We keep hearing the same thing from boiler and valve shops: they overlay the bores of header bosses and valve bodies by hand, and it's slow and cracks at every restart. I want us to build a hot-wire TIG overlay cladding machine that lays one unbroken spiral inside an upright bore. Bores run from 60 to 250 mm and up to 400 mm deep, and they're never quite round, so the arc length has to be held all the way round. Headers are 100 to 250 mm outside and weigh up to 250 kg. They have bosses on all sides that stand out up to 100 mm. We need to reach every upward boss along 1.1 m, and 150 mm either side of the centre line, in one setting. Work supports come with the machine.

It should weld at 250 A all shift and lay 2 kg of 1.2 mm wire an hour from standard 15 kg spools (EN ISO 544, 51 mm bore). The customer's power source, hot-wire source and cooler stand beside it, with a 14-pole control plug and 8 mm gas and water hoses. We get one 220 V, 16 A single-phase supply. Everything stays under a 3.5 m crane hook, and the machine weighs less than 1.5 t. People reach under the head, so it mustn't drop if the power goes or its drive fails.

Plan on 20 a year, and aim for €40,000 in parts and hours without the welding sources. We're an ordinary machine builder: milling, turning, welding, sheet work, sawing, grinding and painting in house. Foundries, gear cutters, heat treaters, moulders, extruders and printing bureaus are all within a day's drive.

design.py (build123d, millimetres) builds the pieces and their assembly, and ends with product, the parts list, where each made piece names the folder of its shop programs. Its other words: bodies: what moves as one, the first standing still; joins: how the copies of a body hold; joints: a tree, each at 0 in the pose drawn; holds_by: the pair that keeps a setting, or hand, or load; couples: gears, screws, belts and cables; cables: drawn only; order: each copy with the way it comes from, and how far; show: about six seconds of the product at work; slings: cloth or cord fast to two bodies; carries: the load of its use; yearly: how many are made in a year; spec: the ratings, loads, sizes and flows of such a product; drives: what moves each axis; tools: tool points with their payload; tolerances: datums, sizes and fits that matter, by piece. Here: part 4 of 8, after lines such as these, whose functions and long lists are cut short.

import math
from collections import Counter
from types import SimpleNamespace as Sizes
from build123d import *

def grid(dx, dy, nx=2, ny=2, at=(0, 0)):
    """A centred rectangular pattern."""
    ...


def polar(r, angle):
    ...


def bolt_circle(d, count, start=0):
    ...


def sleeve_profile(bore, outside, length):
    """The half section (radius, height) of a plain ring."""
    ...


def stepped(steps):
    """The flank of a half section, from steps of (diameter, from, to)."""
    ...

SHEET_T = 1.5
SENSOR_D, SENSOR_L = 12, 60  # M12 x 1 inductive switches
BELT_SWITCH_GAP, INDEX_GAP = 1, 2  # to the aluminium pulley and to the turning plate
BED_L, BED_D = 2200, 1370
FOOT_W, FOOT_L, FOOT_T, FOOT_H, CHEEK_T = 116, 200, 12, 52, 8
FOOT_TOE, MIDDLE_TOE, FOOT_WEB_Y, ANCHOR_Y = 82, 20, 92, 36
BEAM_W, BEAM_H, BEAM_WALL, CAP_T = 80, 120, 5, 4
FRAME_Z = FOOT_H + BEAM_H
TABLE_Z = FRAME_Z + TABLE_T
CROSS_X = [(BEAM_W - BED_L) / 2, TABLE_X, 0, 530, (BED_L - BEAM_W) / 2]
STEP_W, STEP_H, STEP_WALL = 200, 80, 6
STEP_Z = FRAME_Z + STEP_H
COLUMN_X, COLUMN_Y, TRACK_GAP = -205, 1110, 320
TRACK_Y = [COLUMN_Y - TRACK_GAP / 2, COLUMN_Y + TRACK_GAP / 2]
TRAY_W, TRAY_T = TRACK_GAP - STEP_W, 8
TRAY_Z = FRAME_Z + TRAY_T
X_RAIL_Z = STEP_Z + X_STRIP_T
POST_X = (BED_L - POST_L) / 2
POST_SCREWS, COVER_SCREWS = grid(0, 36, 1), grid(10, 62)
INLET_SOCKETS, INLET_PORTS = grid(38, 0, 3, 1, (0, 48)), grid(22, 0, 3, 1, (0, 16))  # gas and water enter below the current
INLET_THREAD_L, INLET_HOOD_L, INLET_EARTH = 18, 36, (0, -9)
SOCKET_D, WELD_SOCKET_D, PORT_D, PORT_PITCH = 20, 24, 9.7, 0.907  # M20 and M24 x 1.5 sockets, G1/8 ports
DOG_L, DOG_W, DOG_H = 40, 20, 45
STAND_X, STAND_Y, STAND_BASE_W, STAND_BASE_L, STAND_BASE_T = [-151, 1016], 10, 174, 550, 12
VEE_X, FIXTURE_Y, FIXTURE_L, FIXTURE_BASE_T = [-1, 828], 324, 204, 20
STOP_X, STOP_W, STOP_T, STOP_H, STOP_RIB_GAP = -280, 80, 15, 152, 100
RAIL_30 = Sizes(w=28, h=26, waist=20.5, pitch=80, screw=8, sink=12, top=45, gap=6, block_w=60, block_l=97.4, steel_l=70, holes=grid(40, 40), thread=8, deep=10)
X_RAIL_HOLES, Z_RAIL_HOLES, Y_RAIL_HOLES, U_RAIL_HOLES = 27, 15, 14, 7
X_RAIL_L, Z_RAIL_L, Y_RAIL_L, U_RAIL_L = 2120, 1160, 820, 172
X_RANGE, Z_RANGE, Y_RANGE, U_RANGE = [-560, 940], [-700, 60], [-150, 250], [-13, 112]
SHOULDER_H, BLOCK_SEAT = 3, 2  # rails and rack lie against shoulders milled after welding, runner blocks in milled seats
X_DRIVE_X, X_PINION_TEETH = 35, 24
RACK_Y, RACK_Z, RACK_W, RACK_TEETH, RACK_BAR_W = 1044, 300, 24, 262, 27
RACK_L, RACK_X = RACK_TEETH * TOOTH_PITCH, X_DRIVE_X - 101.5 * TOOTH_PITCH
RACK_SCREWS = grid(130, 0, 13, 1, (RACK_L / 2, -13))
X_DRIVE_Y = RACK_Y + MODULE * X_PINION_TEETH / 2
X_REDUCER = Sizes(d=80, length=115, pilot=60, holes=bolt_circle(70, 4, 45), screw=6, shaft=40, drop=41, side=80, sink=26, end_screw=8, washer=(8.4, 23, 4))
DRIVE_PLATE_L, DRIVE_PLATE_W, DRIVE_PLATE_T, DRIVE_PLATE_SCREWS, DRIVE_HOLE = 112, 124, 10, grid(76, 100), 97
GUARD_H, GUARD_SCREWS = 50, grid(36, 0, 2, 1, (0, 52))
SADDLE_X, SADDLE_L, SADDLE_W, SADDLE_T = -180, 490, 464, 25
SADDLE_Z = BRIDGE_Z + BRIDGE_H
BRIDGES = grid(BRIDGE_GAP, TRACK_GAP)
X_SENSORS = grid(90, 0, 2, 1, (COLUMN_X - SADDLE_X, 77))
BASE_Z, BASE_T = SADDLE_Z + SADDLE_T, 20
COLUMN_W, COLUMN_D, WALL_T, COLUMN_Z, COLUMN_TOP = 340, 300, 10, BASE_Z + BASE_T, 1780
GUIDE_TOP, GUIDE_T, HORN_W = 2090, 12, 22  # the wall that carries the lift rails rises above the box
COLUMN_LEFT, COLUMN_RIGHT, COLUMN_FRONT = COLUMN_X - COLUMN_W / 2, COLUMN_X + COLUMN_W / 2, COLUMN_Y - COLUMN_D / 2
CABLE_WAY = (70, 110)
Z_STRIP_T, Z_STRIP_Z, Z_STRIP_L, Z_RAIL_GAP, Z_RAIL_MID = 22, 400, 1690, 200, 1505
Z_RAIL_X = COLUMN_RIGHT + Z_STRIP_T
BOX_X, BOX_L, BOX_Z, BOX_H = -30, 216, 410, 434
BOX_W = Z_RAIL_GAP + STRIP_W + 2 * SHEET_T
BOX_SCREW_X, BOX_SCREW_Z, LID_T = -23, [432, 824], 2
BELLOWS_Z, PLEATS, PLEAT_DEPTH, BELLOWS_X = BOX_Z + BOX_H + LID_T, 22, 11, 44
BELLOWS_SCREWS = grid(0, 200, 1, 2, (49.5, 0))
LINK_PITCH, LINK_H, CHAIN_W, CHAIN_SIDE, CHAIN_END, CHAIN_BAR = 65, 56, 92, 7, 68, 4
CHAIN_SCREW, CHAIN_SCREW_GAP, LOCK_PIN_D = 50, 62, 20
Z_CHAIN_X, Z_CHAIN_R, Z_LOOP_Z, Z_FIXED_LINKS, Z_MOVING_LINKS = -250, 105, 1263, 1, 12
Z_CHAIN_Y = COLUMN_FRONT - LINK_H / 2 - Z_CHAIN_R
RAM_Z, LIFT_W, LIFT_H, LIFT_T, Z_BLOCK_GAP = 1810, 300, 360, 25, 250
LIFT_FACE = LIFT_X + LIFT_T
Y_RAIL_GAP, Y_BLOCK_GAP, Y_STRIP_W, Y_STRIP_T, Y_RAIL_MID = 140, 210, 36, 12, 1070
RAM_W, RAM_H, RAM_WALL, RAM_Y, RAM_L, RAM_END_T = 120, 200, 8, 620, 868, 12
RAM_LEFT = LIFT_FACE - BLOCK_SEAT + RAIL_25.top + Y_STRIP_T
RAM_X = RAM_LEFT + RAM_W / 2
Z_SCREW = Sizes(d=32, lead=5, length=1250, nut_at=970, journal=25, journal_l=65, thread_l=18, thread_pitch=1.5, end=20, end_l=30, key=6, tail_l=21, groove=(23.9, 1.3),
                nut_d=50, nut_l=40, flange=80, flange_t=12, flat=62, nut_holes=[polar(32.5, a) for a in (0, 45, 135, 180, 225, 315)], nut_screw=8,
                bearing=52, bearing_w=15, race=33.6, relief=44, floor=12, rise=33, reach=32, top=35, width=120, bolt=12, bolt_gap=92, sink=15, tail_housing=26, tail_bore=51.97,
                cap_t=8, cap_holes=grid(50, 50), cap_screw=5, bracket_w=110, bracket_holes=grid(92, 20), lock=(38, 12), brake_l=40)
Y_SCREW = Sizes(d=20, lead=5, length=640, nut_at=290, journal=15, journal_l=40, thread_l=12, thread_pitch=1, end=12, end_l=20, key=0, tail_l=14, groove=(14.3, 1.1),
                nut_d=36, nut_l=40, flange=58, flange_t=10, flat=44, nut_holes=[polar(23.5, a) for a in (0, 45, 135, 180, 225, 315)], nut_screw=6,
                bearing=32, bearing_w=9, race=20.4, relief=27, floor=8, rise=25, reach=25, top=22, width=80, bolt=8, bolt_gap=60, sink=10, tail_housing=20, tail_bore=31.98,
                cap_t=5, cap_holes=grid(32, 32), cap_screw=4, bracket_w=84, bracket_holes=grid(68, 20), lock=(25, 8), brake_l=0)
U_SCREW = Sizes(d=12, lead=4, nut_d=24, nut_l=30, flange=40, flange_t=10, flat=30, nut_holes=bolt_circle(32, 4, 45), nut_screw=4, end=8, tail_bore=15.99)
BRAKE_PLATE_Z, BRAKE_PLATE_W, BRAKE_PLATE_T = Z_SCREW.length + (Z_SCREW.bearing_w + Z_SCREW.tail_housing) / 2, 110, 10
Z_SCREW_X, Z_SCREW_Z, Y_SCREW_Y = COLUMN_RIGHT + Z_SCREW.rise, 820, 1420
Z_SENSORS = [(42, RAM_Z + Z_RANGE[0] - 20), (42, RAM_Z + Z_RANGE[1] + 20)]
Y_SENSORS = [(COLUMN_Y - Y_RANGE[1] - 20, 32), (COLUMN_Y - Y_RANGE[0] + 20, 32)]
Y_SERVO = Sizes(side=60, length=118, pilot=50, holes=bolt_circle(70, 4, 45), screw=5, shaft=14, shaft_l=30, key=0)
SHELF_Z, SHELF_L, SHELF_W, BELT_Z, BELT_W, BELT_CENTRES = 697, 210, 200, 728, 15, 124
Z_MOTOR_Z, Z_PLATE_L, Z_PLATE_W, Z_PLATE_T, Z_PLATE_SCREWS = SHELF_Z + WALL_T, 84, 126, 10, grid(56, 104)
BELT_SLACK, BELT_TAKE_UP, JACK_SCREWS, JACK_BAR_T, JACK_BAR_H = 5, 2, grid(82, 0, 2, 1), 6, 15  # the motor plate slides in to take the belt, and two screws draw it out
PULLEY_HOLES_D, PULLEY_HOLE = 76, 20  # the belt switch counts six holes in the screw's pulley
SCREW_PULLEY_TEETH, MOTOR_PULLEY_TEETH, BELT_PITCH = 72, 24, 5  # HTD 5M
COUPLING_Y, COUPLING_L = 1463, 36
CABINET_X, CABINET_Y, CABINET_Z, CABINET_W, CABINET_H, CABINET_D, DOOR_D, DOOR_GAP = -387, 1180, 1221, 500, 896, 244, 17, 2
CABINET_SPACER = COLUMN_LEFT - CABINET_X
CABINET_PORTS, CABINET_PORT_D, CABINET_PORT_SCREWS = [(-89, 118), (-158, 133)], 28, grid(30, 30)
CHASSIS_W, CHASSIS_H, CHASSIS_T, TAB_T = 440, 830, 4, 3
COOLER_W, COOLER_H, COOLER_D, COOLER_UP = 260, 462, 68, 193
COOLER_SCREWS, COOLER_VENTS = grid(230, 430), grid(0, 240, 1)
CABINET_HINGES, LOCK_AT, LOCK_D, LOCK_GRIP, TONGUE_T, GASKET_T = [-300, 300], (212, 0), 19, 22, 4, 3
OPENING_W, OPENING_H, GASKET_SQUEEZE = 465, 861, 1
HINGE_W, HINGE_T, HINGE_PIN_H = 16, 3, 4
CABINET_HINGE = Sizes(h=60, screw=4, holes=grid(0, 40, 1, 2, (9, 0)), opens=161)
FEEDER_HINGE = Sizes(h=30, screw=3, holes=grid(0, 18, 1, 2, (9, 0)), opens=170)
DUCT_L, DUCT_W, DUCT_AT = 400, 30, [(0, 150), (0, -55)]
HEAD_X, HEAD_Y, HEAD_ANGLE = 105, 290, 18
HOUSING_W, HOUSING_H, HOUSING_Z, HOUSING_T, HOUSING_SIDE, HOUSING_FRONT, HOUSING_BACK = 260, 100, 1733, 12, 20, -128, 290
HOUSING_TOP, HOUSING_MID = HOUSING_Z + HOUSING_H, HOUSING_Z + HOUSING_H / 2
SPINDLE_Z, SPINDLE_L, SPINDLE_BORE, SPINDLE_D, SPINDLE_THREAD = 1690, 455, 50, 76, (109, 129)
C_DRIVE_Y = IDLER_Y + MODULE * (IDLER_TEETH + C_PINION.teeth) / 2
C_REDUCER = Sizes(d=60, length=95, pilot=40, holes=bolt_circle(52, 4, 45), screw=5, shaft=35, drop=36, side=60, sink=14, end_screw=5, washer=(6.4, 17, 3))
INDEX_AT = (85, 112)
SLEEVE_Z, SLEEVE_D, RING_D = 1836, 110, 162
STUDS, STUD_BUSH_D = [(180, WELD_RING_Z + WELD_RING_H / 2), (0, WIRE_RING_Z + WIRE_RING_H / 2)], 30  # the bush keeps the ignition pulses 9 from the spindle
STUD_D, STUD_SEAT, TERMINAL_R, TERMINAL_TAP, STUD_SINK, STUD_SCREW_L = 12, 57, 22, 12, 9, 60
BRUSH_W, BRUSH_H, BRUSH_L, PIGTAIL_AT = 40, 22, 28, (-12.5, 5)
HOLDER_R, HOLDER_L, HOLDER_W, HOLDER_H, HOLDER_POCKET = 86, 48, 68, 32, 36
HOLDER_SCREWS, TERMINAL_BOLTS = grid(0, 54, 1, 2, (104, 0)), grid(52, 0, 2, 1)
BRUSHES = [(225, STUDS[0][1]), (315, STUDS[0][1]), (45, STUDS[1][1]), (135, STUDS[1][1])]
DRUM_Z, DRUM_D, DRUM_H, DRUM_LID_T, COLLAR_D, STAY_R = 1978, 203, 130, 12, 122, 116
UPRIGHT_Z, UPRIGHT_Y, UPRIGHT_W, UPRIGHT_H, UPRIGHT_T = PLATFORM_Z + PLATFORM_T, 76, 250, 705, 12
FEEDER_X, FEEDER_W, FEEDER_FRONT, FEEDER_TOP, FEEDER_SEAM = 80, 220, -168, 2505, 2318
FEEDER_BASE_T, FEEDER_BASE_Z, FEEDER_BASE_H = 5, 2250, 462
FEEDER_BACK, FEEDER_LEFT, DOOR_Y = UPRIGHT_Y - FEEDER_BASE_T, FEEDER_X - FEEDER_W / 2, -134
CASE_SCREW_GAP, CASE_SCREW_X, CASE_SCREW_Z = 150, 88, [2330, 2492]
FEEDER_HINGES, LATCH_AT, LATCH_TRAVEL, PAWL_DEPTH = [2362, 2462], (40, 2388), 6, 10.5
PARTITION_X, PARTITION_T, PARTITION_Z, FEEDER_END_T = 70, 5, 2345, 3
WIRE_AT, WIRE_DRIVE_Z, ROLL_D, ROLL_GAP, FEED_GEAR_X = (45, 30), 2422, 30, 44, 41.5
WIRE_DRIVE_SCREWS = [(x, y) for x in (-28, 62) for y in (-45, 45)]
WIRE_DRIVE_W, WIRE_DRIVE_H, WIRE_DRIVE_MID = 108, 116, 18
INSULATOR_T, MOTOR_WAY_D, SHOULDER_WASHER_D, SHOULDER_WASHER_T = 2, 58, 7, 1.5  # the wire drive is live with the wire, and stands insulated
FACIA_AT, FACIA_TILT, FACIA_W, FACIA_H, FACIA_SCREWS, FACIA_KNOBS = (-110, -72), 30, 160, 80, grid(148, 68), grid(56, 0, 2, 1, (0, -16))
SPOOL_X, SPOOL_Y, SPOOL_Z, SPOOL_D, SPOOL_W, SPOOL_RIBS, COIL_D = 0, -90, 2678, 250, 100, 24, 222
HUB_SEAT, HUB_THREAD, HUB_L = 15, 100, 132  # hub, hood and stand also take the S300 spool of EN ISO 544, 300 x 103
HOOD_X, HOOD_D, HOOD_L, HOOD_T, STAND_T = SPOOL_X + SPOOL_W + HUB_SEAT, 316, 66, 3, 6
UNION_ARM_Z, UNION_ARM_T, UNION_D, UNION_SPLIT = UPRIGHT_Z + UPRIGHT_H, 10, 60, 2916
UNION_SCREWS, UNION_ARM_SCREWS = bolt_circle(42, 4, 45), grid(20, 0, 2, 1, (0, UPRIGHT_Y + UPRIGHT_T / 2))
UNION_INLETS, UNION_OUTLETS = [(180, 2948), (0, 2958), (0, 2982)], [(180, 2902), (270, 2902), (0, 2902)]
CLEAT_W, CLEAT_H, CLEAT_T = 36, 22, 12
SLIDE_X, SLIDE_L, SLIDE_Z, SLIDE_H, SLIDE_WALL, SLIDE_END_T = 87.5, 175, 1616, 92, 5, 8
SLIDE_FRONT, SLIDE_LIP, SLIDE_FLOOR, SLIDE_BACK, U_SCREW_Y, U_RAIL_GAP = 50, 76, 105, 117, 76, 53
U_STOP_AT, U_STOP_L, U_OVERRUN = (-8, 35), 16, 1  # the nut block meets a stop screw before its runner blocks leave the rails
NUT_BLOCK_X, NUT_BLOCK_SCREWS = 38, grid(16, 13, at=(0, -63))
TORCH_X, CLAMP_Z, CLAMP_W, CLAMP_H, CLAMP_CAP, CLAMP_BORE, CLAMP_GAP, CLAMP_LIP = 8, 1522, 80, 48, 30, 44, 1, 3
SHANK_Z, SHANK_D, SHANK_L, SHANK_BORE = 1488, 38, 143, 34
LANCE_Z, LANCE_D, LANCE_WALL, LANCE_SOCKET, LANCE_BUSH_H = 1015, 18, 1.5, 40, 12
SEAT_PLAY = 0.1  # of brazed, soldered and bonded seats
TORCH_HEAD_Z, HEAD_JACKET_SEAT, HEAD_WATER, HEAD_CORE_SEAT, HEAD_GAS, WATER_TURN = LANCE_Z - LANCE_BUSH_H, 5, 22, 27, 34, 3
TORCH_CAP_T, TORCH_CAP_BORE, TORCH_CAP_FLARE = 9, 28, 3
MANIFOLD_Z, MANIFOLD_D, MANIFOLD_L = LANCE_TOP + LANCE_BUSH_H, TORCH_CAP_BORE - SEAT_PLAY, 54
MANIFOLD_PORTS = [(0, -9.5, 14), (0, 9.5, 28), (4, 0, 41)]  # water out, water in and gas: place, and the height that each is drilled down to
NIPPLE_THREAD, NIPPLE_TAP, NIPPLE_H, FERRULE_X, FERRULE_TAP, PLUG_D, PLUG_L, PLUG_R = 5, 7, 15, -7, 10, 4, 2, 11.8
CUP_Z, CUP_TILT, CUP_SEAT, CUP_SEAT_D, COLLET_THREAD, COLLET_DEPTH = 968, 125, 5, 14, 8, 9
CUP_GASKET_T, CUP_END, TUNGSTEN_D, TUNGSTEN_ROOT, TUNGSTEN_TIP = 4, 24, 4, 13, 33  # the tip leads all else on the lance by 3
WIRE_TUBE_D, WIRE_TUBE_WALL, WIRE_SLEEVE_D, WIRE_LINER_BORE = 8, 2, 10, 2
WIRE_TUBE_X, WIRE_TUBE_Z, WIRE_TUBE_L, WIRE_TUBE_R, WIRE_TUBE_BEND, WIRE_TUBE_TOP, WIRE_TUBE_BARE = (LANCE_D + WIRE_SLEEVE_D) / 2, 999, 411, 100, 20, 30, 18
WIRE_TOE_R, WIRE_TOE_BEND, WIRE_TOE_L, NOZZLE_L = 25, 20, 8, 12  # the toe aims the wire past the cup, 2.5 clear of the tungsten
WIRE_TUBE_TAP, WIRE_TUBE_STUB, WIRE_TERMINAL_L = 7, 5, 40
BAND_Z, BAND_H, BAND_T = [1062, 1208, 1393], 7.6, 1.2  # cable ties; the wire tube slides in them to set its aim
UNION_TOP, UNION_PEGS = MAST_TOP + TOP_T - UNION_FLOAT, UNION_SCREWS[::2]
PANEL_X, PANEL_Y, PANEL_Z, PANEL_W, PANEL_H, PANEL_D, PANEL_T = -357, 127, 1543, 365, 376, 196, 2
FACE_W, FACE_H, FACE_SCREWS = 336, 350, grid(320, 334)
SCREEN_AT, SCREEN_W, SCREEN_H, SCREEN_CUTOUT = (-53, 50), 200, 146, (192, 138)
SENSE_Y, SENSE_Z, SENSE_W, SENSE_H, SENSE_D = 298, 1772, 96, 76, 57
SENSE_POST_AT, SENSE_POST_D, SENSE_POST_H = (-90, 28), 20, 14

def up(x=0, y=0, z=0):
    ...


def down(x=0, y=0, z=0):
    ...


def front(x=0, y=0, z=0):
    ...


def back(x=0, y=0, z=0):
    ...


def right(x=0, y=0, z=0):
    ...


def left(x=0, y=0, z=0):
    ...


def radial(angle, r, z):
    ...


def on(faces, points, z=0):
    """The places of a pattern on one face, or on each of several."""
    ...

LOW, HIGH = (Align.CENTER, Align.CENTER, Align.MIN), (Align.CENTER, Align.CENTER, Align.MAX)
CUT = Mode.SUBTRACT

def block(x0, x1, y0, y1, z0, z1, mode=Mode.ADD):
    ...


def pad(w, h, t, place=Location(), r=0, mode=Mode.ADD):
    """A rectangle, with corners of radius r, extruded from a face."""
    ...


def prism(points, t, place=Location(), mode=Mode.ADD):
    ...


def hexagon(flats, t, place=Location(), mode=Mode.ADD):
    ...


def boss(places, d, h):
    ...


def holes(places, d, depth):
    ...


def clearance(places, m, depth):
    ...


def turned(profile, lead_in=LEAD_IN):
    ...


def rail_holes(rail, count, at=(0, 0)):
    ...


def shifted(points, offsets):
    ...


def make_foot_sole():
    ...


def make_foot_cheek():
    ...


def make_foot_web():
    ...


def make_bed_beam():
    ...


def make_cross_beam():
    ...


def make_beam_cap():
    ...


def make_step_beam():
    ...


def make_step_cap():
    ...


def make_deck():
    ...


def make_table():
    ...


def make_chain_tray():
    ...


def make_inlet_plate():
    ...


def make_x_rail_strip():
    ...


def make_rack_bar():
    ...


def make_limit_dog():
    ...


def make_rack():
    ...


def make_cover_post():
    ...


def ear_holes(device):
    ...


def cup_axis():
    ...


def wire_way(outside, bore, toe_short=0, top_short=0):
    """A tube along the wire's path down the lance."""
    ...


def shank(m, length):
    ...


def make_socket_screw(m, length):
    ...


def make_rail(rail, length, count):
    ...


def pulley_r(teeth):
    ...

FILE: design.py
def band(large, small, centres, t, width):
    """An endless band round two circles."""
    angle = math.degrees(math.acos((large - small) / centres))
    with BuildSketch() as section:
        for back_t, mode in ((t, Mode.ADD), (0, CUT)):
            (x0, y0), (x1, y1) = polar(large + back_t, angle), polar(small + back_t, angle)
            with BuildLine():
                ThreePointArc((x0, y0), (-large - back_t, 0), (x0, -y0))
                Line((x0, -y0), (centres + x1, -y1))
                ThreePointArc((centres + x1, -y1), (centres + small + back_t, 0), (centres + x1, y1))
                Line((centres + x1, y1), (x0, y0))
            make_face(mode=mode)
    extrude(section.sketch, width, dir=(0, 0, 1))


def make_belt():
    with BuildPart() as part:
        band(pulley_r(SCREW_PULLEY_TEETH), pulley_r(MOTOR_PULLEY_TEETH), BELT_CENTRES, 1.7, BELT_W)
    return part.part


def make_coupling():
    with BuildPart() as part:
        turned([(Y_SCREW.end / 2, 0), (16, 0), (16, 12), (13, 12), (13, 24), (16, 24), (16, COUPLING_L), (Y_SERVO.shaft / 2, COUPLING_L), (Y_SERVO.shaft / 2, 18), (Y_SCREW.end / 2, 18)], 0.3)
    return part.part


def make_hand_knob():
    with BuildPart() as part:
        turned([(U_SCREW.end / 2, 0), (9, 0), (9, 14), (15, 16), (15, 28), (0, 28), (0, 20), (U_SCREW.end / 2, 20)])
        holes(on(up(z=28), bolt_circle(36, 6)), 10, 14)
        holes(front(0, -9, 7), 4, 9)
    return part.part


# ---- Bought: cable chains and bellows
def make_chain_link(length, bar, outer):
    with BuildPart() as part:
        half = CHAIN_SIDE / 2
        inside = CHAIN_W / 2 - (half if outer else CHAIN_SIDE)
        with BuildSketch(Plane.XY.offset(inside), Plane.XY.offset(-inside - half)):
            SlotCenterToCenter(length, LINK_H)
        extrude(amount=half)
        with Locations(grid(0, LINK_H - CHAIN_BAR - 1, 1)):
            Box(bar, CHAIN_BAR, CHAIN_W - 2 * CHAIN_SIDE - 1)
            Box(8, CHAIN_BAR, 2 * inside)
    return part.part


def make_chain_end(side):
    with BuildPart() as part:
        for z in (CHAIN_SIDE / 2 - CHAIN_W / 2, CHAIN_W / 2 - CHAIN_SIDE):
            block(0, CHAIN_END, -LINK_H / 2, LINK_H / 2, z, z + CHAIN_SIDE / 2)
        with Locations((CHAIN_SCREW, side * (LINK_H - CHAIN_BAR) / 2)):
            Box(2 * (CHAIN_END - CHAIN_SCREW), CHAIN_BAR, CHAIN_W - CHAIN_SIDE)
        clearance(on(back(CHAIN_SCREW, LINK_H / 2), grid(0, CHAIN_SCREW_GAP, 1)), 5, LINK_H)
    return part.part


def make_chain(pins, bar, ends, first_outer=False, lock_pins=()):
    """Links from pin to pin; an end is its pin, its heading and the side on which its foot lies."""
    with BuildPart() as part:
        links = [up(*pin) * Rot(0, 0, heading) * make_chain_end(side) for pin, heading, side in ends]
        for k, (a, b) in enumerate(zip(pins, pins[1:])):
            middle = up((a[0] + b[0]) / 2, (a[1] + b[1]) / 2) * Rot(0, 0, math.degrees(math.atan2(b[1] - a[1], b[0] - a[0])))
            links.append(middle * make_chain_link(math.dist(a, b), bar, (k % 2 == 0) == first_outer))
        add(links)
        if lock_pins:
            holes(on(up(z=CHAIN_W / 2), lock_pins), LOCK_PIN_D, CHAIN_W)
    return part.part


def z_chain_pins():
    fixed = [(Z_CHAIN_Y + Z_CHAIN_R, Z_LOOP_Z + LINK_PITCH * k) for k in range(Z_FIXED_LINKS, 0, -1)]
    moving = [(Z_CHAIN_Y - Z_CHAIN_R, Z_LOOP_Z + LINK_PITCH * k) for k in range(1, Z_MOVING_LINKS + 1)]
    return fixed + shifted([polar(Z_CHAIN_R, -36 * k) for k in range(6)], [(Z_CHAIN_Y, Z_LOOP_Z)]) + moving


def bellows_section(inset, wall, nose=0):
    x, y, root = BELLOWS_X - inset, BOX_W / 2 - inset, Z_RAIL_X + SHOULDER_H + 1
    return [(root, -y), (x + nose, -y), (x + nose, y), (root, y), (root, y - wall), (x - wall, y - wall), (x - wall, wall - y), (root, wall - y)]


def make_bellows():
    with BuildPart() as part:
        height = RAM_Z - LIFT_H / 2 - BELLOWS_Z - 2 * LID_T
        for k in range(2 * PLEATS + 1):
            with BuildSketch(Plane.XY.offset(LID_T + k * height / (2 * PLEATS))):
                Polygon(*bellows_section(PLEAT_DEPTH * (1 - k % 2), 2), align=None)
        loft(ruled=True)
        for z in (0, height + LID_T):
            prism(bellows_section(0, PLEAT_DEPTH + 3, LIFT_FACE - BELLOWS_X), LID_T, up(z=z))
            clearance(on(up(z=z + LID_T), BELLOWS_SCREWS), 4, LID_T)
    return part.part


# ---- Bought: electrics
def make_control_gear(device):
    with BuildPart() as part:
        pad(device.w, device.h, device.d, r=2)
        pad(min(device.w, 24), device.h + 24, 2, r=2)
        clearance(on(up(z=2), ear_holes(device)), 4, 2)
        for y in (8 - device.h / 2, device.h / 2 - 8):  # plug-in terminals
            pad(device.w - 8, 10, 8, up(0, y, device.d))
            holes(on(up(0, y, device.d + 8), grid(10, 0, int(device.w // 10) - 1, 1)), 4, 5)
        pad(device.w - 12, device.h / 4, -1, up(z=device.d), mode=CUT)
    return part.part


def make_wiring_duct():
    with BuildPart() as part:
        pad(DUCT_L, DUCT_W, 40)
        pad(DUCT_L, DUCT_W - 4, 40, up(z=2), mode=CUT)
        with Locations(on(up(z=10), grid(25, 0, 15, 1))):
            Box(10, DUCT_W, 30, align=LOW, mode=CUT)
        clearance(on(up(z=2), grid(DUCT_L - 20, 0, 2, 1)), 4, 2)
    return part.part


def make_cabinet_cooler():
    with BuildPart() as part:
        pad(COOLER_W, COOLER_H, COOLER_D, r=3)
        holes(on(down(), COOLER_SCREWS), 5, 12)
        holes(on(down(), COOLER_VENTS), 116, 30)
        with Locations(on(up(z=COOLER_D), shifted(grid(0, 12, 1, 10), COOLER_VENTS))):
            Box(180, 6, 8, mode=CUT)
        boss(on(right(COOLER_W / 2), [(222, 36), (70, 46), (-74, 30), (-224, 42)]), 7, 1.5)
    return part.part


def make_hinge_leaf(size, fork):
    with BuildPart() as part:
        knuckle = size.h / 3 - 0.1
        block(4, HINGE_W, -size.h / 2, size.h / 2, 0, HINGE_T)
        for y in (-size.h / 3, size.h / 3) if fork else (0,):
            boss(back(0, y - knuckle / 2, HINGE_PIN_H), 7.6, knuckle)
            block(0, 5, y - knuckle / 2, y + knuckle / 2, 0.5, HINGE_T)
        if fork:
            boss(back(0, -size.h / 3, HINGE_PIN_H), 4, 2 * size.h / 3)
        else:
            holes(back(0, size.h / 2, HINGE_PIN_H), 4.1, size.h)
        clearance(on(down(), size.holes), size.screw, HINGE_T)
    return part.part


def make_cabinet_lock():
    with BuildPart() as part:
        turned([(6.05, -18), (LOCK_D / 2, -18), (LOCK_D / 2, 0), (14, 0), (12, 6), (8.05, 6), (8.05, 0), (6.05, 0)], 0)
    return part.part


def make_lock_insert():
    with BuildPart() as part:
        turned([(0, -LOCK_GRIP), (8, -LOCK_GRIP), (8, -18.1), (6, -18.1), (6, 0), (8, 0), (8, 6), (0, 6)], 0)
        pad(9, 9, TONGUE_T - 0.5, down(z=-LOCK_GRIP))
        holes(down(z=0.5 - LOCK_GRIP - TONGUE_T), 6, 12)
        pad(12, 3, -4, up(z=6), mode=CUT)
    return part.part


def make_lock_tongue():
    with BuildPart() as part:
        pad(41, 18, TONGUE_T, up(10.5), 4)
        for side in (-1, 1):  # ramps draw the door in
            prism([(3 * side, 0), (9 * side, 0), (9 * side, 2)], 20, right(12), CUT)
        pad(9.1, 9.1, TONGUE_T, mode=CUT)
    return part.part


def make_door_gasket():
    """Drawn free: the shut door squeezes it by a third."""
    with BuildPart() as part:
        pad(OPENING_W + 15, OPENING_H + 15, GASKET_T)
        pad(OPENING_W - 9, OPENING_H - 9, GASKET_T, mode=CUT)
    return part.part


def make_earth_tag():
    with BuildPart() as part:
        boss(up(), 11, 1)
        block(0, 11, -2.5, 2.5, 0, 1)
        boss(right(9, 0, 3), 6, 11)
        holes(down(), 6.4, 1)
    return part.part


def make_door_latch():
    with BuildPart() as part:
        pad(29.8, 21.8, -10, r=2)
        with Locations(front(-18)):  # it is tilted in, pawl first
            Cylinder(32.8, 30, mode=Mode.INTERSECT)
        pad(36, 28, 2.5, r=3)
        prism([(-15.4, -SHEET_T), (-14.5, -6), (14.5, -6), (15.4, -SHEET_T)], 10, front(0, 5))
        pad(20 + LATCH_TRAVEL, 17, 10, up(z=-7.5), 2, CUT)
        pad(14 + LATCH_TRAVEL, 8, -10, mode=CUT)
    return part.part


def make_latch_slider():
    """Sprung shut; its pawl reaches 4 into the feeder's base."""
    with BuildPart() as part:
        middle = up(-LATCH_TRAVEL / 2)
        pad(20, 16.8, 8, middle * up(z=-7.4), 2)
        pad(14, 13, 6, middle * up(z=-5), 2, CUT)
        pad(13, 7.8, -5, middle * up(z=-7))
        block(LATCH_AT[0] - FEEDER_BACK - 4, 6, -6, 6, -PAWL_DEPTH - 4, -PAWL_DEPTH)
        pad(18, 12, -1, middle * up(z=-10.1))
    return part.part


def make_touch_panel():
    with BuildPart() as part:
        pad(SCREEN_W, SCREEN_H, 6, r=3)
        pad(SCREEN_CUTOUT[0] - 1, SCREEN_CUTOUT[1] - 1, -30, r=2)
        pad(180, 96, 1, up(z=5.5), mode=CUT)
        pad(154, 87, 2, up(z=4), mode=CUT)
        for place in screen_clips():
            pad(14, 6, -6, place * up(z=-8), mode=CUT)
    return part.part


def screen_clips():
    return [Rot(0, 0, angle) * up(x, (SCREEN_CUTOUT[1] - 1) / 2, -PANEL_T) for angle in (0, 180) for x in (-60, 60)]


def make_touch_glass():
    with BuildPart() as part:
        pad(154, 87, 1.2, up(z=4))
    return part.part


def make_screen_clip():
    with BuildPart() as part:
        block(-7, 7, 0, 9, -14, 0)
        block(-7, 7, -3, 0, -14, -8)
    return part.part


def make_button_barrel():
    with BuildPart() as part:
        turned([(0, -16), (11, -16), (11, 0), (14.75, 0), (14.75, 7), (13.5, 10), (11.25, 10), (11.25, 4), (0, 4)], 0)
    return part.part


def make_button_cap(d, height):
    with BuildPart() as part:
        boss(up(z=4), 22.5, 7)
        if d > 22.5:
            boss(up(z=11), d, height - 11)
        fillet(part.edges().sort_by(Axis.Z)[-1], 1 if d < 25 else 4)
    return part.part


def make_selector_knob():
    with BuildPart() as part:
        boss(up(z=4), 22.5, 8)
        pad(7, 24, 13, up(z=12), 2)
    return part.part


def make_contact_block():
    with BuildPart() as part:
        boss(down(), 29, 8)
        pad(30, 40, -42, up(z=-8), 2)
        holes(up(), 22, 15)
    return part.part


def make_panel_socket(d, flats, height, bore, thread_l=7):
    with BuildPart() as part:
        hexagon(flats, 4)
        turned(sleeve_profile(bore, flats - 1, height))
        shank(d, thread_l)
        holes(up(z=4), bore - 2, 11)
    return part.part


def make_inlet_hood():
    """Seals the mains inlet's terminals, and grips the cord and the earth lead."""
    with BuildPart() as part:
        turned(stepped([(30, 0, INLET_HOOD_L - 10), (26, INLET_HOOD_L - 10, INLET_HOOD_L), (11, INLET_HOOD_L, 24), (24, 24, 10), (SOCKET_D, 10, 0)]))
        holes(up(*INLET_EARTH, INLET_HOOD_L), 4, INLET_HOOD_L - 24)
    return part.part


def make_sense_post():
    with BuildPart() as part:
        turned(sleeve_profile(0, SENSE_POST_D, SENSE_POST_H), 1)
        holes(on(up(z=SENSE_POST_H), bolt_circle(SENSE_POST_D + 2, 8)), 4, SENSE_POST_H / 2)
        holes(up(z=SENSE_POST_H), 4, SENSE_POST_H - 4)
        shank(4, 8)
    return part.part


def make_push_in_elbow():
    with BuildPart() as part:
        hexagon(14, 6)
        boss(up(), 14, 23)
        boss(right(0, 0, 15), 13, 20)
        shank(PORT_D, 7)
        holes(up(z=16), 5, 23)
        holes(right(20, 0, 15), 8, 23)
    return part.part


def make_flange_socket():
    with BuildPart() as part:
        pad(38, 38, 3, r=3)
        boss(up(z=-5), CABINET_PORT_D - 0.5, 26)
        holes(down(z=-5), 22, 7)
        holes(on(down(), CABINET_PORT_SCREWS), 3, 3)
    return part.part


def grommet_profile(hole, wall, bore):
    return [(bore / 2, -wall - 2), (hole / 2 + 1.5, -wall - 2), (hole / 2 + 1.5, -wall), (hole / 2, -wall), (hole / 2, 0), (hole / 2 + 1.5, 0), (hole / 2 + 1, 2), (bore / 2, 2)]


def make_oblong_grommet(wall):
    with BuildPart() as part:
        w, h = CABLE_WAY
        pad(w + 3, h + 3, wall + 4, up(z=-2), 21.5)
        pad(w + 4, h + 4, wall, mode=CUT)
        pad(w, h, wall, r=20)
        pad(w - 4, h - 4, wall + 4, up(z=-2), 18, CUT)
    return part.part


def make_cable_clip(bore, height):
    with BuildPart() as part:
        boss(front(0, 10, height), bore + 8, 20)
        hexagon(13, height - bore / 2 - 1)
        shank(8, 8)
        holes(back(0, 10, height), bore, 20)
    return part.part


def make_hose_saddle():
    with BuildPart() as part:
        pad(44, 30, 2, r=3)
        pad(36, 14, 36)
        pad(30, 14, 31, up(z=2), mode=CUT)
    return part.part


def make_gas_valve():
    with BuildPart() as part:
        pad(16, 40, 2, r=2)
        boss(front(0, 10, 10), 18, 20)
        boss(front(14, 28, 12), 19, 30)
        boss(front(14, 0, 9), 11, 40)
        clearance(on(down(), grid(0, 30, 1)), 3, 2)
    return part.part


# ---- Bought: rotary transfer
def make_brush():
    with BuildPart() as part:
        pad(BRUSH_W, BRUSH_H, BRUSH_L + 4, up(z=-4), 6.5)
        holes(back(0, BRUSH_H, -RING_D / 2), RING_D, 2 * BRUSH_H)
    return part.part


def make_cable_lug():
    with BuildPart() as part:
        boss(up(), 17, 2.5)
        block(0, 14, -6, 6, 0, 2.5)
        boss(right(11, 0, 6.5), 13, 16)
        holes(down(), 8.4, 3)
    return part.part


def make_ring_terminal():
    """Lies in the spindle's bore, on the end of a current stud; the lead is crimped in its barrel."""
    with BuildPart() as part:
        pad(14, 18, -15, r=3)
        boss(back(0, 6, -7.5), 13, 19)
        holes(up(), 6, TERMINAL_TAP)
    return part.part


def make_power_ferrule():
    with BuildPart() as part:
        hexagon(10, 4)
        boss(up(z=4), 11, 6)
        shank(8, 8)
    return part.part


def make_slip_ring_stator():
    with BuildPart() as part:
        turned(sleeve_profile(SLEEVE_D + 0.1, DRUM_D, DRUM_H), 2)
        with BuildSketch(Plane.XY.offset(DRUM_H - DRUM_LID_T)):  # the seam of its lid
            Circle(DRUM_D / 2)
            Circle(DRUM_D / 2 - 1, mode=CUT)
        extrude(amount=1, mode=CUT)
        for x, y in bolt_circle(2 * STAY_R, 2):
            pad(34, 24, 2, up(0.96 * x, y, 8), 3)
            holes(up(x, y, 10), 12.2, 2)
    return part.part


def make_slip_ring_rotor():
    with BuildPart() as part:
        turned([(SPINDLE_D / 2, -2), (COLLAR_D / 2, -2), (COLLAR_D / 2, -0.1), (SLEEVE_D / 2, -0.1), (SLEEVE_D / 2, DRUM_H + 0.1), (COLLAR_D / 2, DRUM_H + 0.1), (COLLAR_D / 2, DRUM_H + 15), (SPINDLE_D / 2, DRUM_H + 15)], 0)
        holes([radial(angle, COLLAR_D / 2, DRUM_H + 8) for angle in (0, 270)], 6, 30)
    return part.part


def make_union_stator():
    with BuildPart() as part:
        height = UNION_TOP - UNION_SPLIT
        turned([(15.05, 0), (UNION_D / 2, 0), (UNION_D / 2, height), (0, height), (0, 80.1), (17, 80.1), (17, 74.9), (15.05, 74.9)])
        holes(on(up(z=height), UNION_SCREWS), 5, 10)
        holes([radial(angle, UNION_D / 2, z - UNION_SPLIT) for angle, z in UNION_INLETS], PORT_D, 9)
        holes(front(0, -UNION_D / 2, height - 14), 5, 6)  # leak vent
    return part.part


def make_union_rotor():
    with BuildPart() as part:
        foot = UNION_ARM_Z + UNION_ARM_T - UNION_SPLIT
        turned([(0, foot), (27, foot), (27, -0.1), (15, -0.1), (15, 75), (16.9, 75), (16.9, 80), (0, 80)])
        holes(on(down(z=foot), UNION_SCREWS), 5, 12)
        holes([radial(angle, 27, z - UNION_SPLIT) for angle, z in UNION_OUTLETS], PORT_D, 9)
    return part.part


# ---- Bought: wire feed
def make_wire_drive_frame():
    with BuildPart() as part:
        pad(WIRE_DRIVE_W, WIRE_DRIVE_H, 6, up(WIRE_DRIVE_MID), 5)
        for side in (-1, 1):
            pad(36, 6, 38, up(0, side * 55))
            boss(back(0, side * 55 - 15, 25), 10, 30)  # inlet and outlet guides
        holes(back(0, 70, 25), 2, 140)
        boss(down(FEED_GEAR_X), 52, 108)  # geared motor
        holes(up(FEED_GEAR_X, 0, 6), 10.1, 30)
        boss(on(up(), feed_rolls(1)), 10, 32)
        boss(on(up(z=31.1), feed_rolls(1)), 18, 6)
        boss(up(-30, 0), 12, 14)
        boss(up(-30, 0), 6, 30)
        holes(on(down(), WIRE_DRIVE_SCREWS), SHOULDER_WASHER_D + 0.2, 6)
    return part.part


def feed_rolls(side):
    return grid(0, ROLL_GAP, 1, 2, (side * (ROLL_D + 1) / 2, 0))


def make_feed_gear():
    with BuildPart() as part:
        turned([(0, -23.9), (5, -23.9), (5, 6.1), (15.5, 6.1), (15.5, 14), (0, 14)], 0)
    return part.part


def make_feed_roll():
    with BuildPart() as part:
        turned([(5.05, 6.1), (18, 6.1), (18, 14), (ROLL_D / 2, 14), (ROLL_D / 2, 24.4), (ROLL_D / 2 - 0.6, 25), (ROLL_D / 2, 25.6), (ROLL_D / 2, 31), (5.05, 31)], 0)
    return part.part


def make_pressure_arm():
    with BuildPart() as part:
        block(-36, -31, -38, 38, 14, 36)
        block(-36, -8, -38, 38, 31, 36)
        boss(on(up(z=19), feed_rolls(-1)), ROLL_D - 0.4, 12)
        boss(up(-22, 0, 36), 20, 34)  # sprung tension knob
        boss(up(-30, 0, 14), 11, 20)
        holes(down(-30, 0, 14), 6, 16)
    return part.part


def make_feeder_facia():
    with BuildPart() as part:
        pad(FACIA_W, FACIA_H, 1.5, r=3)
        pad(FACIA_W - 28, FACIA_H - 20, -16, r=3)
        clearance(on(down(), FACIA_SCREWS), 3, 1.5)
        boss(on(up(z=1.5), [(-44, 28), (-44, 14), (34, 16)]), 10, 1)
        boss(on(up(z=1.5), FACIA_KNOBS), 6, 12)
    return part.part


def make_feeder_display():
    with BuildPart() as part:
        pad(36, 16, 2, up(0, 24, 1.5), 1)
    return part.part


def make_feeder_knob():
    with BuildPart() as part:
        turned([(0, 0), (17, 0), (17, 3), (12, 5), (10.5, 18), (0, 18)], 0)
        holes(on(up(z=18), bolt_circle(23.5, 10)), 4, 12)
        holes(down(), 6, 12)
    return part.part


def make_spool_axle():
    with BuildPart() as part:
        turned([(0, -23), (6, -23), (6, 0), (11.5, 0), (11.5, 8), (10, 8), (10, HUB_L), (15, HUB_L), (15, HUB_L + 3), (7, HUB_L + 3), (7, HUB_L - 5), (0, HUB_L - 5)], 0)
    return part.part


def make_spool_hub():
    """Takes a spool with a 51 bore (EN ISO 544)."""
    with BuildPart() as part:
        turned([(10.05, 8), (45, 8), (45, HUB_SEAT), (25, HUB_SEAT), (25, HUB_L), (10.05, HUB_L)], 0)
    return part.part


def make_spool_nut():
    with BuildPart() as part:
        turned(sleeve_profile(50, 68, 22), 1.5)
        holes(on(up(z=22), bolt_circle(80, 8)), 18, 18)
    return part.part


def make_spool():
    with BuildPart() as part:
        r = SPOOL_D / 2
        turned([(25.5, 0), (r, 0), (r, 5), (66, 5), (66, SPOOL_W - 6), (r, SPOOL_W - 6), (r, SPOOL_W), (r - 3, SPOOL_W), (r - 3, SPOOL_W - 3), (66, SPOOL_W - 3), (66, SPOOL_W), (62, SPOOL_W), (62, 5), (30, 5), (30, SPOOL_W - 11), (25.5, SPOOL_W - 11)], 0)
        with Locations((0, 0, SPOOL_W - 4)), PolarLocations((r + 62) / 2, SPOOL_RIBS):
            Box(r - 65, 2, 3.5, align=LOW)
        with Locations((0, 0, 4)), PolarLocations(46, 6):
            Box(36, 3, SPOOL_W - 20, align=LOW)
    return part.part


def make_collet_body():
    with BuildPart() as part:
        neck = CUP_SEAT + CUP_GASKET_T
        turned(stepped([(COLLET_THREAD, 0, neck), (6.8, neck, 20), (TUNGSTEN_D, 20, TUNGSTEN_ROOT), (0, TUNGSTEN_ROOT, 12), (3, 12, 0)]), 0)
        holes(front(0, -COLLET_THREAD / 2, neck + 1.5), 2.2, COLLET_THREAD)  # gas ports
    return part.part


def make_gas_cup():
    with BuildPart() as part:
        root = CUP_SEAT + CUP_GASKET_T
        turned([(5, root), (6.5, root), (6.5, 20), (5.6, CUP_END), (4.75, CUP_END), (5, 20)], 0)  # size 6, 9.5 bore
    return part.part


def make_tungsten():
    with BuildPart() as part:
        turned([(0, TUNGSTEN_ROOT), (TUNGSTEN_D / 2, TUNGSTEN_ROOT), (TUNGSTEN_D / 2, TUNGSTEN_TIP - 5), (0.3, TUNGSTEN_TIP), (0, TUNGSTEN_TIP)], 0)
    return part.part


def make_hose_nipple():
    with BuildPart() as part:
        hexagon(7, 3)
        turned([(0, 3), (2.5, 3), (2.5, 9), (3.1, 9), (2.4, NIPPLE_H), (0, NIPPLE_H)], 0)
        shank(NIPPLE_THREAD, 5)
        holes(up(z=NIPPLE_H), 2.8, NIPPLE_H + 5)
    return part.part


def make_wire_tube_sleeve():
    with BuildPart() as part:
        wire_way(WIRE_SLEEVE_D, WIRE_TUBE_D + SEAT_PLAY, top_short=WIRE_TUBE_BARE)
    return part.part


def make_wire_tube_liner():
    with BuildPart() as part:
        wire_way(WIRE_TUBE_D - 2 * WIRE_TUBE_WALL - SEAT_PLAY, WIRE_LINER_BORE, WIRE_TUBE_STUB, WIRE_TUBE_STUB)
    return part.part


def make_lance_band():
    with BuildPart() as part:
        band(LANCE_D / 2, WIRE_SLEEVE_D / 2, WIRE_TUBE_X, BAND_T, BAND_H)
        pad(7, BAND_H + 2, 4, up(WIRE_TUBE_X) * radial(-85, WIRE_SLEEVE_D / 2 + 0.5, BAND_H / 2), 1)  # lock
    return part.part


def wire_tube_toe():
    x, z = polar(WIRE_TOE_R, WIRE_TOE_BEND)
    return up(WIRE_TUBE_X + WIRE_TOE_R - x, 0, WIRE_TUBE_Z - z) * Rot(0, 180 - WIRE_TOE_BEND, 0) * up(z=WIRE_TOE_L)


def wire_tube_end():
    x, z = polar(WIRE_TUBE_R, WIRE_TUBE_BEND)
    return up(WIRE_TUBE_X + WIRE_TUBE_R - x, 0, WIRE_TUBE_Z + WIRE_TUBE_L + z) * Rot(0, WIRE_TUBE_BEND, 0) * up(z=WIRE_TUBE_TOP)


# ---- Frames of the sub-assemblies
FLIP, HALF_TURN, QUARTER_TURN = Rot(0, 180, 0), Rot(0, 0, 180), Rot(0, 0, 90)
FEET = [side * up(x, -toe - BED_D / 2) for side in (up(0, BED_D / 2), up(0, BED_D / 2) * Rot(0, 0, 180))
        for x, toe in (((FOOT_W - BED_L) / 2, FOOT_TOE), (0, MIDDLE_TOE), ((BED_L - FOOT_W) / 2, FOOT_TOE))]
X_RAILS = [up(0, y, X_RAIL_Z) for y in TRACK_Y]
POSTS = [rail * Rot(0, 0, angle) * up(POST_X) for rail in X_RAILS for angle in (0, 180)]
INLET = right(BED_L / 2 - TRAY_T, COLUMN_Y, TRAY_Z)
INLET_HOOD = INLET * up(*INLET_SOCKETS[0]) * FLIP
STANDS = [up(x, STAND_Y, TABLE_Z + STAND_BASE_T) for x in STAND_X]
VEES = [up(x, FIXTURE_Y, TABLE_Z + FIXTURE_BASE_T) for x in VEE_X]
STOP = up(STOP_X, FIXTURE_Y, TABLE_Z + FIXTURE_BASE_T)
SADDLE = up(SADDLE_X, COLUMN_Y, BASE_Z)
X_BLOCKS = on(up(SADDLE_X, COLUMN_Y, X_RAIL_Z), BRIDGES)
X_PLATE = up(X_DRIVE_X, X_DRIVE_Y, BASE_Z + DRIVE_PLATE_T)
X_DRIVE = X_PLATE * up(z=-X_REDUCER.sink)
GUARD = up(X_DRIVE_X, X_DRIVE_Y, SADDLE_Z - GUARD_H)
LEFT_WALL, RIGHT_WALL = left(COLUMN_LEFT + WALL_T, COLUMN_Y, COLUMN_Z), right(COLUMN_RIGHT - GUIDE_T, COLUMN_Y, COLUMN_Z)
X_MOTOR = X_DRIVE * up(z=X_REDUCER.length)
X_CHAIN, Z_CHAIN = front(0, COLUMN_Y), right(Z_CHAIN_X)
Z_RAILS = [right(Z_RAIL_X, COLUMN_Y + side * Z_RAIL_GAP / 2, Z_RAIL_MID) * Rot(0, 0, 90) for side in (-1, 1)]
Z_BLOCKS = on(Z_RAILS, grid(Z_BLOCK_GAP, 0, 2, 1, (RAM_Z - Z_RAIL_MID, 0)))

Z_AXIS = Plane((Z_SCREW_X, COLUMN_Y, Z_SCREW_Z), (0, -1, 0), (0, 0, 1)).location
Z_MOTOR = down(Z_SCREW_X + BELT_CENTRES, COLUMN_Y, Z_MOTOR_Z) * Rot(0, 0, 180)
SCREW_PULLEY = up(Z_SCREW_X, COLUMN_Y, BELT_Z) * Rot(0, 0, 180)
MOTOR_PULLEY = Z_MOTOR * up(z=Z_MOTOR_Z - BELT_Z - BELT_W)
Z_PLATE, JACK_BAR = Z_MOTOR * FLIP, right(COLUMN_RIGHT + SHELF_L - JACK_BAR_T, COLUMN_Y, Z_MOTOR_Z + Z_PLATE_T / 2)
BELT_SWITCH = down(Z_SCREW_X, COLUMN_Y + PULLEY_HOLES_D / 2, BELT_Z - 1 - BELT_SWITCH_GAP)
BRAKE = Z_AXIS * up(z=BRAKE_PLATE_Z + BRAKE_PLATE_T)
CABINET = left(CABINET_X, CABINET_Y, CABINET_Z)
CHASSIS = CABINET * up(z=SHEET_T + CABINET_SPACER + CHASSIS_T)
DOOR_FACE = CABINET * up(z=CABINET_D + DOOR_GAP + DOOR_D)
LOCK = DOOR_FACE * up(*LOCK_AT)
CABINET_PIVOTS = [back(CABINET_X - CABINET_D - DOOR_GAP / 2, CABINET_Y + CABINET_W / 2, CABINET_Z + z) for z in CABINET_HINGES]
CABINET_SOCKET = CABINET * right(CABINET_W / 2, *CABINET_PORTS[1])
LIFT = right(LIFT_FACE, COLUMN_Y, RAM_Z)
Y_RAILS = [left(RAM_LEFT - Y_STRIP_T, Y_RAIL_MID, RAM_Z + side * Y_RAIL_GAP / 2) for side in (-1, 1)]
Y_BLOCKS = on(Y_RAILS, grid(Y_BLOCK_GAP, 0, 2, 1, (Y_RAIL_MID - COLUMN_Y, 0)))
Y_AXIS = Plane((RAM_LEFT - Y_SCREW.rise, Y_SCREW_Y, RAM_Z), (0, 0, 1), (0, -1, 0)).location
RAM_END = back(RAM_X, RAM_Y + RAM_L + RAM_END_T, RAM_Z)
Y_MOTOR = RAM_END * up(RAM_W / 2 + Y_SCREW.rise, 0, RAM_END_T)
HEAD = up(HEAD_X, HEAD_Y)
TURN = HEAD * Rot(0, 0, HEAD_ANGLE)
C_DRIVE = HEAD * up(0, C_DRIVE_Y, HOUSING_TOP - C_REDUCER.sink)
C_MOTOR = C_DRIVE * up(z=C_REDUCER.length)
BRUSH_POSTS = [HEAD * Rot(0, 0, angle) * up(z=HOUSING_TOP) for angle, z in BRUSHES]
HOLDERS = [HEAD * radial(angle, HOLDER_R, z) for angle, z in BRUSHES]
LUGS = [holder * Rot(0, 0, angle) * up(*TERMINAL_BOLTS[1], HOLDER_L) for holder in HOLDERS for angle in (180, 0)][:-1]
UNION_PORTS = [HEAD * radial(angle, UNION_D / 2, z) for angle, z in UNION_INLETS]
ROTOR_PORTS = [TURN * radial(angle, 27, z) * Rot(0, 0, turn) for (angle, z), turn in zip(UNION_OUTLETS, (0, 180, 0))]
RING_TERMINALS = [TURN * radial(angle, TERMINAL_R, z) * turn for (angle, z), turn in zip(STUDS, (Location(), HALF_TURN))]
UPRIGHT = TURN * front(FEEDER_X, UPRIGHT_Y, UPRIGHT_Z)
FEEDER_BASE = TURN * front(FEEDER_X, UPRIGHT_Y, FEEDER_BASE_Z)
CLEAT = TURN * front(0, UPRIGHT_Y, UNION_ARM_Z - CLEAT_H / 2)
BEZEL = TURN * up(FEEDER_X, 0, FEEDER_SEAM)
FEEDER_PIVOTS = [TURN * left(FEEDER_LEFT, DOOR_Y, z) * HALF_TURN for z in FEEDER_HINGES]
CABINET_FORKS, FEEDER_FORKS = ([pivot * HALF_TURN for pivot in pivots] for pivots in (CABINET_PIVOTS, FEEDER_PIVOTS))
LATCH = TURN * left(FEEDER_LEFT, *LATCH_AT)
WIRE_DRIVE = TURN * left(PARTITION_X, WIRE_AT[1], WIRE_DRIVE_Z)
SPOOL_AXIS = TURN * left(HOOD_X, SPOOL_Y, SPOOL_Z)
SPOOL = SPOOL_AXIS * up(z=HOOD_X - SPOOL_X - SPOOL_W)
U_RAILS = on(TURN * front(SLIDE_X, SLIDE_FLOOR, SLIDE_Z), grid(0, U_RAIL_GAP, 1))
U_BLOCKS = on(U_RAILS, [(NUT_BLOCK_X - SLIDE_X, 0)])
U_AXIS = TURN * right(0, U_SCREW_Y, SLIDE_Z)
U_MOTOR = TURN * left(SLIDE_X - SLIDE_L / 2 - SLIDE_END_T, U_SCREW_Y, SLIDE_Z)
U_NUT = U_AXIS * up(z=NUT_BLOCK_X - U_SCREW.nut_l / 2)
U_TAIL = U_AXIS * up(z=SLIDE_X + SLIDE_L / 2)
U_STOPS = [U_AXIS * face(*U_STOP_AT, NUT_BLOCK_X + end) * up(z=U_SCREW.nut_l / 2 + U_OVERRUN + U_STOP_L) for face, end in zip((down, up), U_RANGE)]
TORCH = TURN * up(TORCH_X)
TORCH_TOP, TORCH_HEAD, MANIFOLD = (TORCH * up(z=z) for z in (SHANK_Z + SHANK_L + TORCH_CAP_T, TORCH_HEAD_Z, MANIFOLD_Z))
TORCH_PORTS, FERRULE = [MANIFOLD * up(x, y, MANIFOLD_L) for x, y, z in MANIFOLD_PORTS], MANIFOLD * up(FERRULE_X, 0, MANIFOLD_L)
CUP, WIRE_TUBE = TORCH_HEAD * cup_axis(), TORCH * up(WIRE_TUBE_X, 0, WIRE_TUBE_Z)
FACE = front(PANEL_X, PANEL_Y - PANEL_T, PANEL_Z)
SENSE = right(HEAD_X + HOUSING_W / 2, SENSE_Y, SENSE_Z)
SENSE_POST = right(HEAD_X + HOUSING_W / 2, HEAD_Y, HOUSING_MID) * up(*SENSE_POST_AT)
# Earth studs of bed, mounting plate, cabinet, column, door, rotary housing and platform
EARTH_POINTS = [up(BED_L / 2 - 130, COLUMN_Y - 44, TRAY_Z), CHASSIS * up(190, -350) * HALF_TURN, CABINET * back(150, SHEET_T - CABINET_H / 2, 150),
                LEFT_WALL * up(-118, 280, WALL_T) * QUARTER_TURN, DOOR_FACE * down(-170, -380, -SHEET_T) * HALF_TURN, SENSE * up(120), TURN * up(150, 35, UPRIGHT_Z) * Rot(0, 0, -90)]
SWITCH_NUT_PLACES = [
    *[place * FLIP for place in on(SADDLE, X_SENSORS, -SADDLE_T)],
    *[left(COLUMN_RIGHT - GUIDE_T, COLUMN_Y + y, z) for y, z in Z_SENSORS],
    down(Z_SCREW_X, COLUMN_Y + PULLEY_HOLES_D / 2, SHELF_Z),
    *[right(RAM_LEFT + RAM_WALL, y, RAM_Z + z) for y, z in Y_SENSORS],
    HEAD * down(*INDEX_AT, HOUSING_Z),
]
LIMIT_SWITCH_PLACES = [
    *on(up(SADDLE_X, COLUMN_Y, STEP_Z + DOG_H + 3), X_SENSORS),
    *on(right(COLUMN_RIGHT - SENSOR_L, COLUMN_Y), Z_SENSORS),
    *[left(RAM_LEFT + SENSOR_L, y, RAM_Z + z) for y, z in Y_SENSORS],
]
CLINCH_NUT_PLACES = [
    *on(down(0, COLUMN_Y, BOX_Z + BOX_H), BELLOWS_SCREWS),
    *on([fork * down(z=-SHEET_T) for fork in CABINET_FORKS], CABINET_HINGE.holes),
    *on([pivot * down(z=-SHEET_T) for pivot in CABINET_PIVOTS], CABINET_HINGE.holes),
    *on(FACE * down(z=-2 * PANEL_T), FACE_SCREWS),
    *on(TURN * back(CASE_SCREW_X, FEEDER_FRONT + SHEET_T + FEEDER_END_T, CASE_SCREW_Z[1]), grid(CASE_SCREW_GAP, 0, 2, 1)),
]
SMALL_CLINCH_NUT_PLACES = [
    *on([fork * down(z=-SHEET_T) for fork in FEEDER_FORKS], FEEDER_HINGE.holes),
    *on([pivot * down(z=-SHEET_T) for pivot in FEEDER_PIVOTS], FEEDER_HINGE.holes),
]
BRACKET_SCREW_PLACES = [
    *on(Z_AXIS * back(0, Z_SCREW.reach + LIFT_T - 8.5, Z_SCREW.nut_at + Z_SCREW.nut_l / 2), Z_SCREW.bracket_holes),
    *on(Y_AXIS * back(0, Y_SCREW.reach + LIFT_T - 8.5, Y_SCREW.nut_at + Y_SCREW.nut_l / 2), Y_SCREW.bracket_holes),
]
X_SHAFT_END, C_SHAFT_END = X_DRIVE * down(z=-X_REDUCER.drop), C_DRIVE * down(z=-C_REDUCER.drop)


def placed(places, piece):
    return [place * piece for place in places]


if __name__ == "__main__":
    assembly = Compound(children=[
        *placed([right(CAP_T - BED_L / 2, y, FRAME_Z - BEAM_H / 2) for y in (BEAM_W / 2, BED_D - BEAM_W / 2)], make_bed_beam()),  # Bed beam
        *placed([back(x, BEAM_W, FRAME_Z - BEAM_H / 2) for x in CROSS_X], make_cross_beam()),  # Cross beam
        *placed([right(x, y, FRAME_Z - BEAM_H / 2) for x in (-BED_L / 2, BED_L / 2 - CAP_T) for y in (BEAM_W / 2, BED_D - BEAM_W / 2)], make_beam_cap()),  # Beam cap
        *placed(FEET, make_foot_sole()),  # Foot sole
        *placed([foot * right(x, 0, FOOT_T) for foot in FEET for x in (-FOOT_W / 2, FOOT_W / 2 - CHEEK_T)], make_foot_cheek()),  # Foot cheek
        *placed([foot * back(0, FOOT_WEB_Y, (FOOT_H + FOOT_T) / 2) for foot in FEET], make_foot_web()),  # Foot web
        *placed([right(CAP_T - BED_L / 2, y, FRAME_Z + STEP_H / 2) for y in TRACK_Y], make_step_beam()),  # Step beam
        *placed([right(x, y, FRAME_Z + STEP_H / 2) for x in (-BED_L / 2, BED_L / 2 - CAP_T) for y in TRACK_Y], make_step_cap()),  # Step cap
        up(z=FRAME_Z) * make_deck(),  # Deck-1
        up(z=FRAME_Z) * make_table(),  # Table-1
        up(0, COLUMN_Y, FRAME_Z) * make_chain_tray(),  # Chain tray-1
        INLET * make_inlet_plate(),  # Inlet plate-1
        *placed([up(0, y, STEP_Z) for y in TRACK_Y], make_x_rail_strip()),  # X rail strip
        up(RACK_X, RACK_Y, STEP_Z) * make_rack_bar(),  # Rack bar-1
        *placed([up(SADDLE_X + x + end + math.copysign(DOG_L / 2, end), COLUMN_Y + y, STEP_Z) for (x, y), end in zip(X_SENSORS, X_RANGE)], make_limit_dog()),  # Limit dog
        *placed(X_RAILS, make_rail(RAIL_30, X_RAIL_L, X_RAIL_HOLES)),  # X rail
        *placed(on(X_RAILS, rail_holes(RAIL_30, X_RAIL_HOLES), RAIL_30.h - RAIL_30.sink), make_socket_screw(8, 25)),  # Socket screw M8x25
        up(RACK_X, RACK_Y, RACK_Z) * make_rack(),  # Rack-1
        *placed(on(up(RACK_X, RACK_Y, RACK_Z + RACK_W - 7), RACK_SCREWS), make_socket_screw(6, 25)),  # Socket screw M6x25
        *placed(POSTS, make_cover_post()),  # Cover post
        *placed(on(POSTS, POST_SCREWS, 50), make_socket_screw(8, 60)),  # Cover post screw
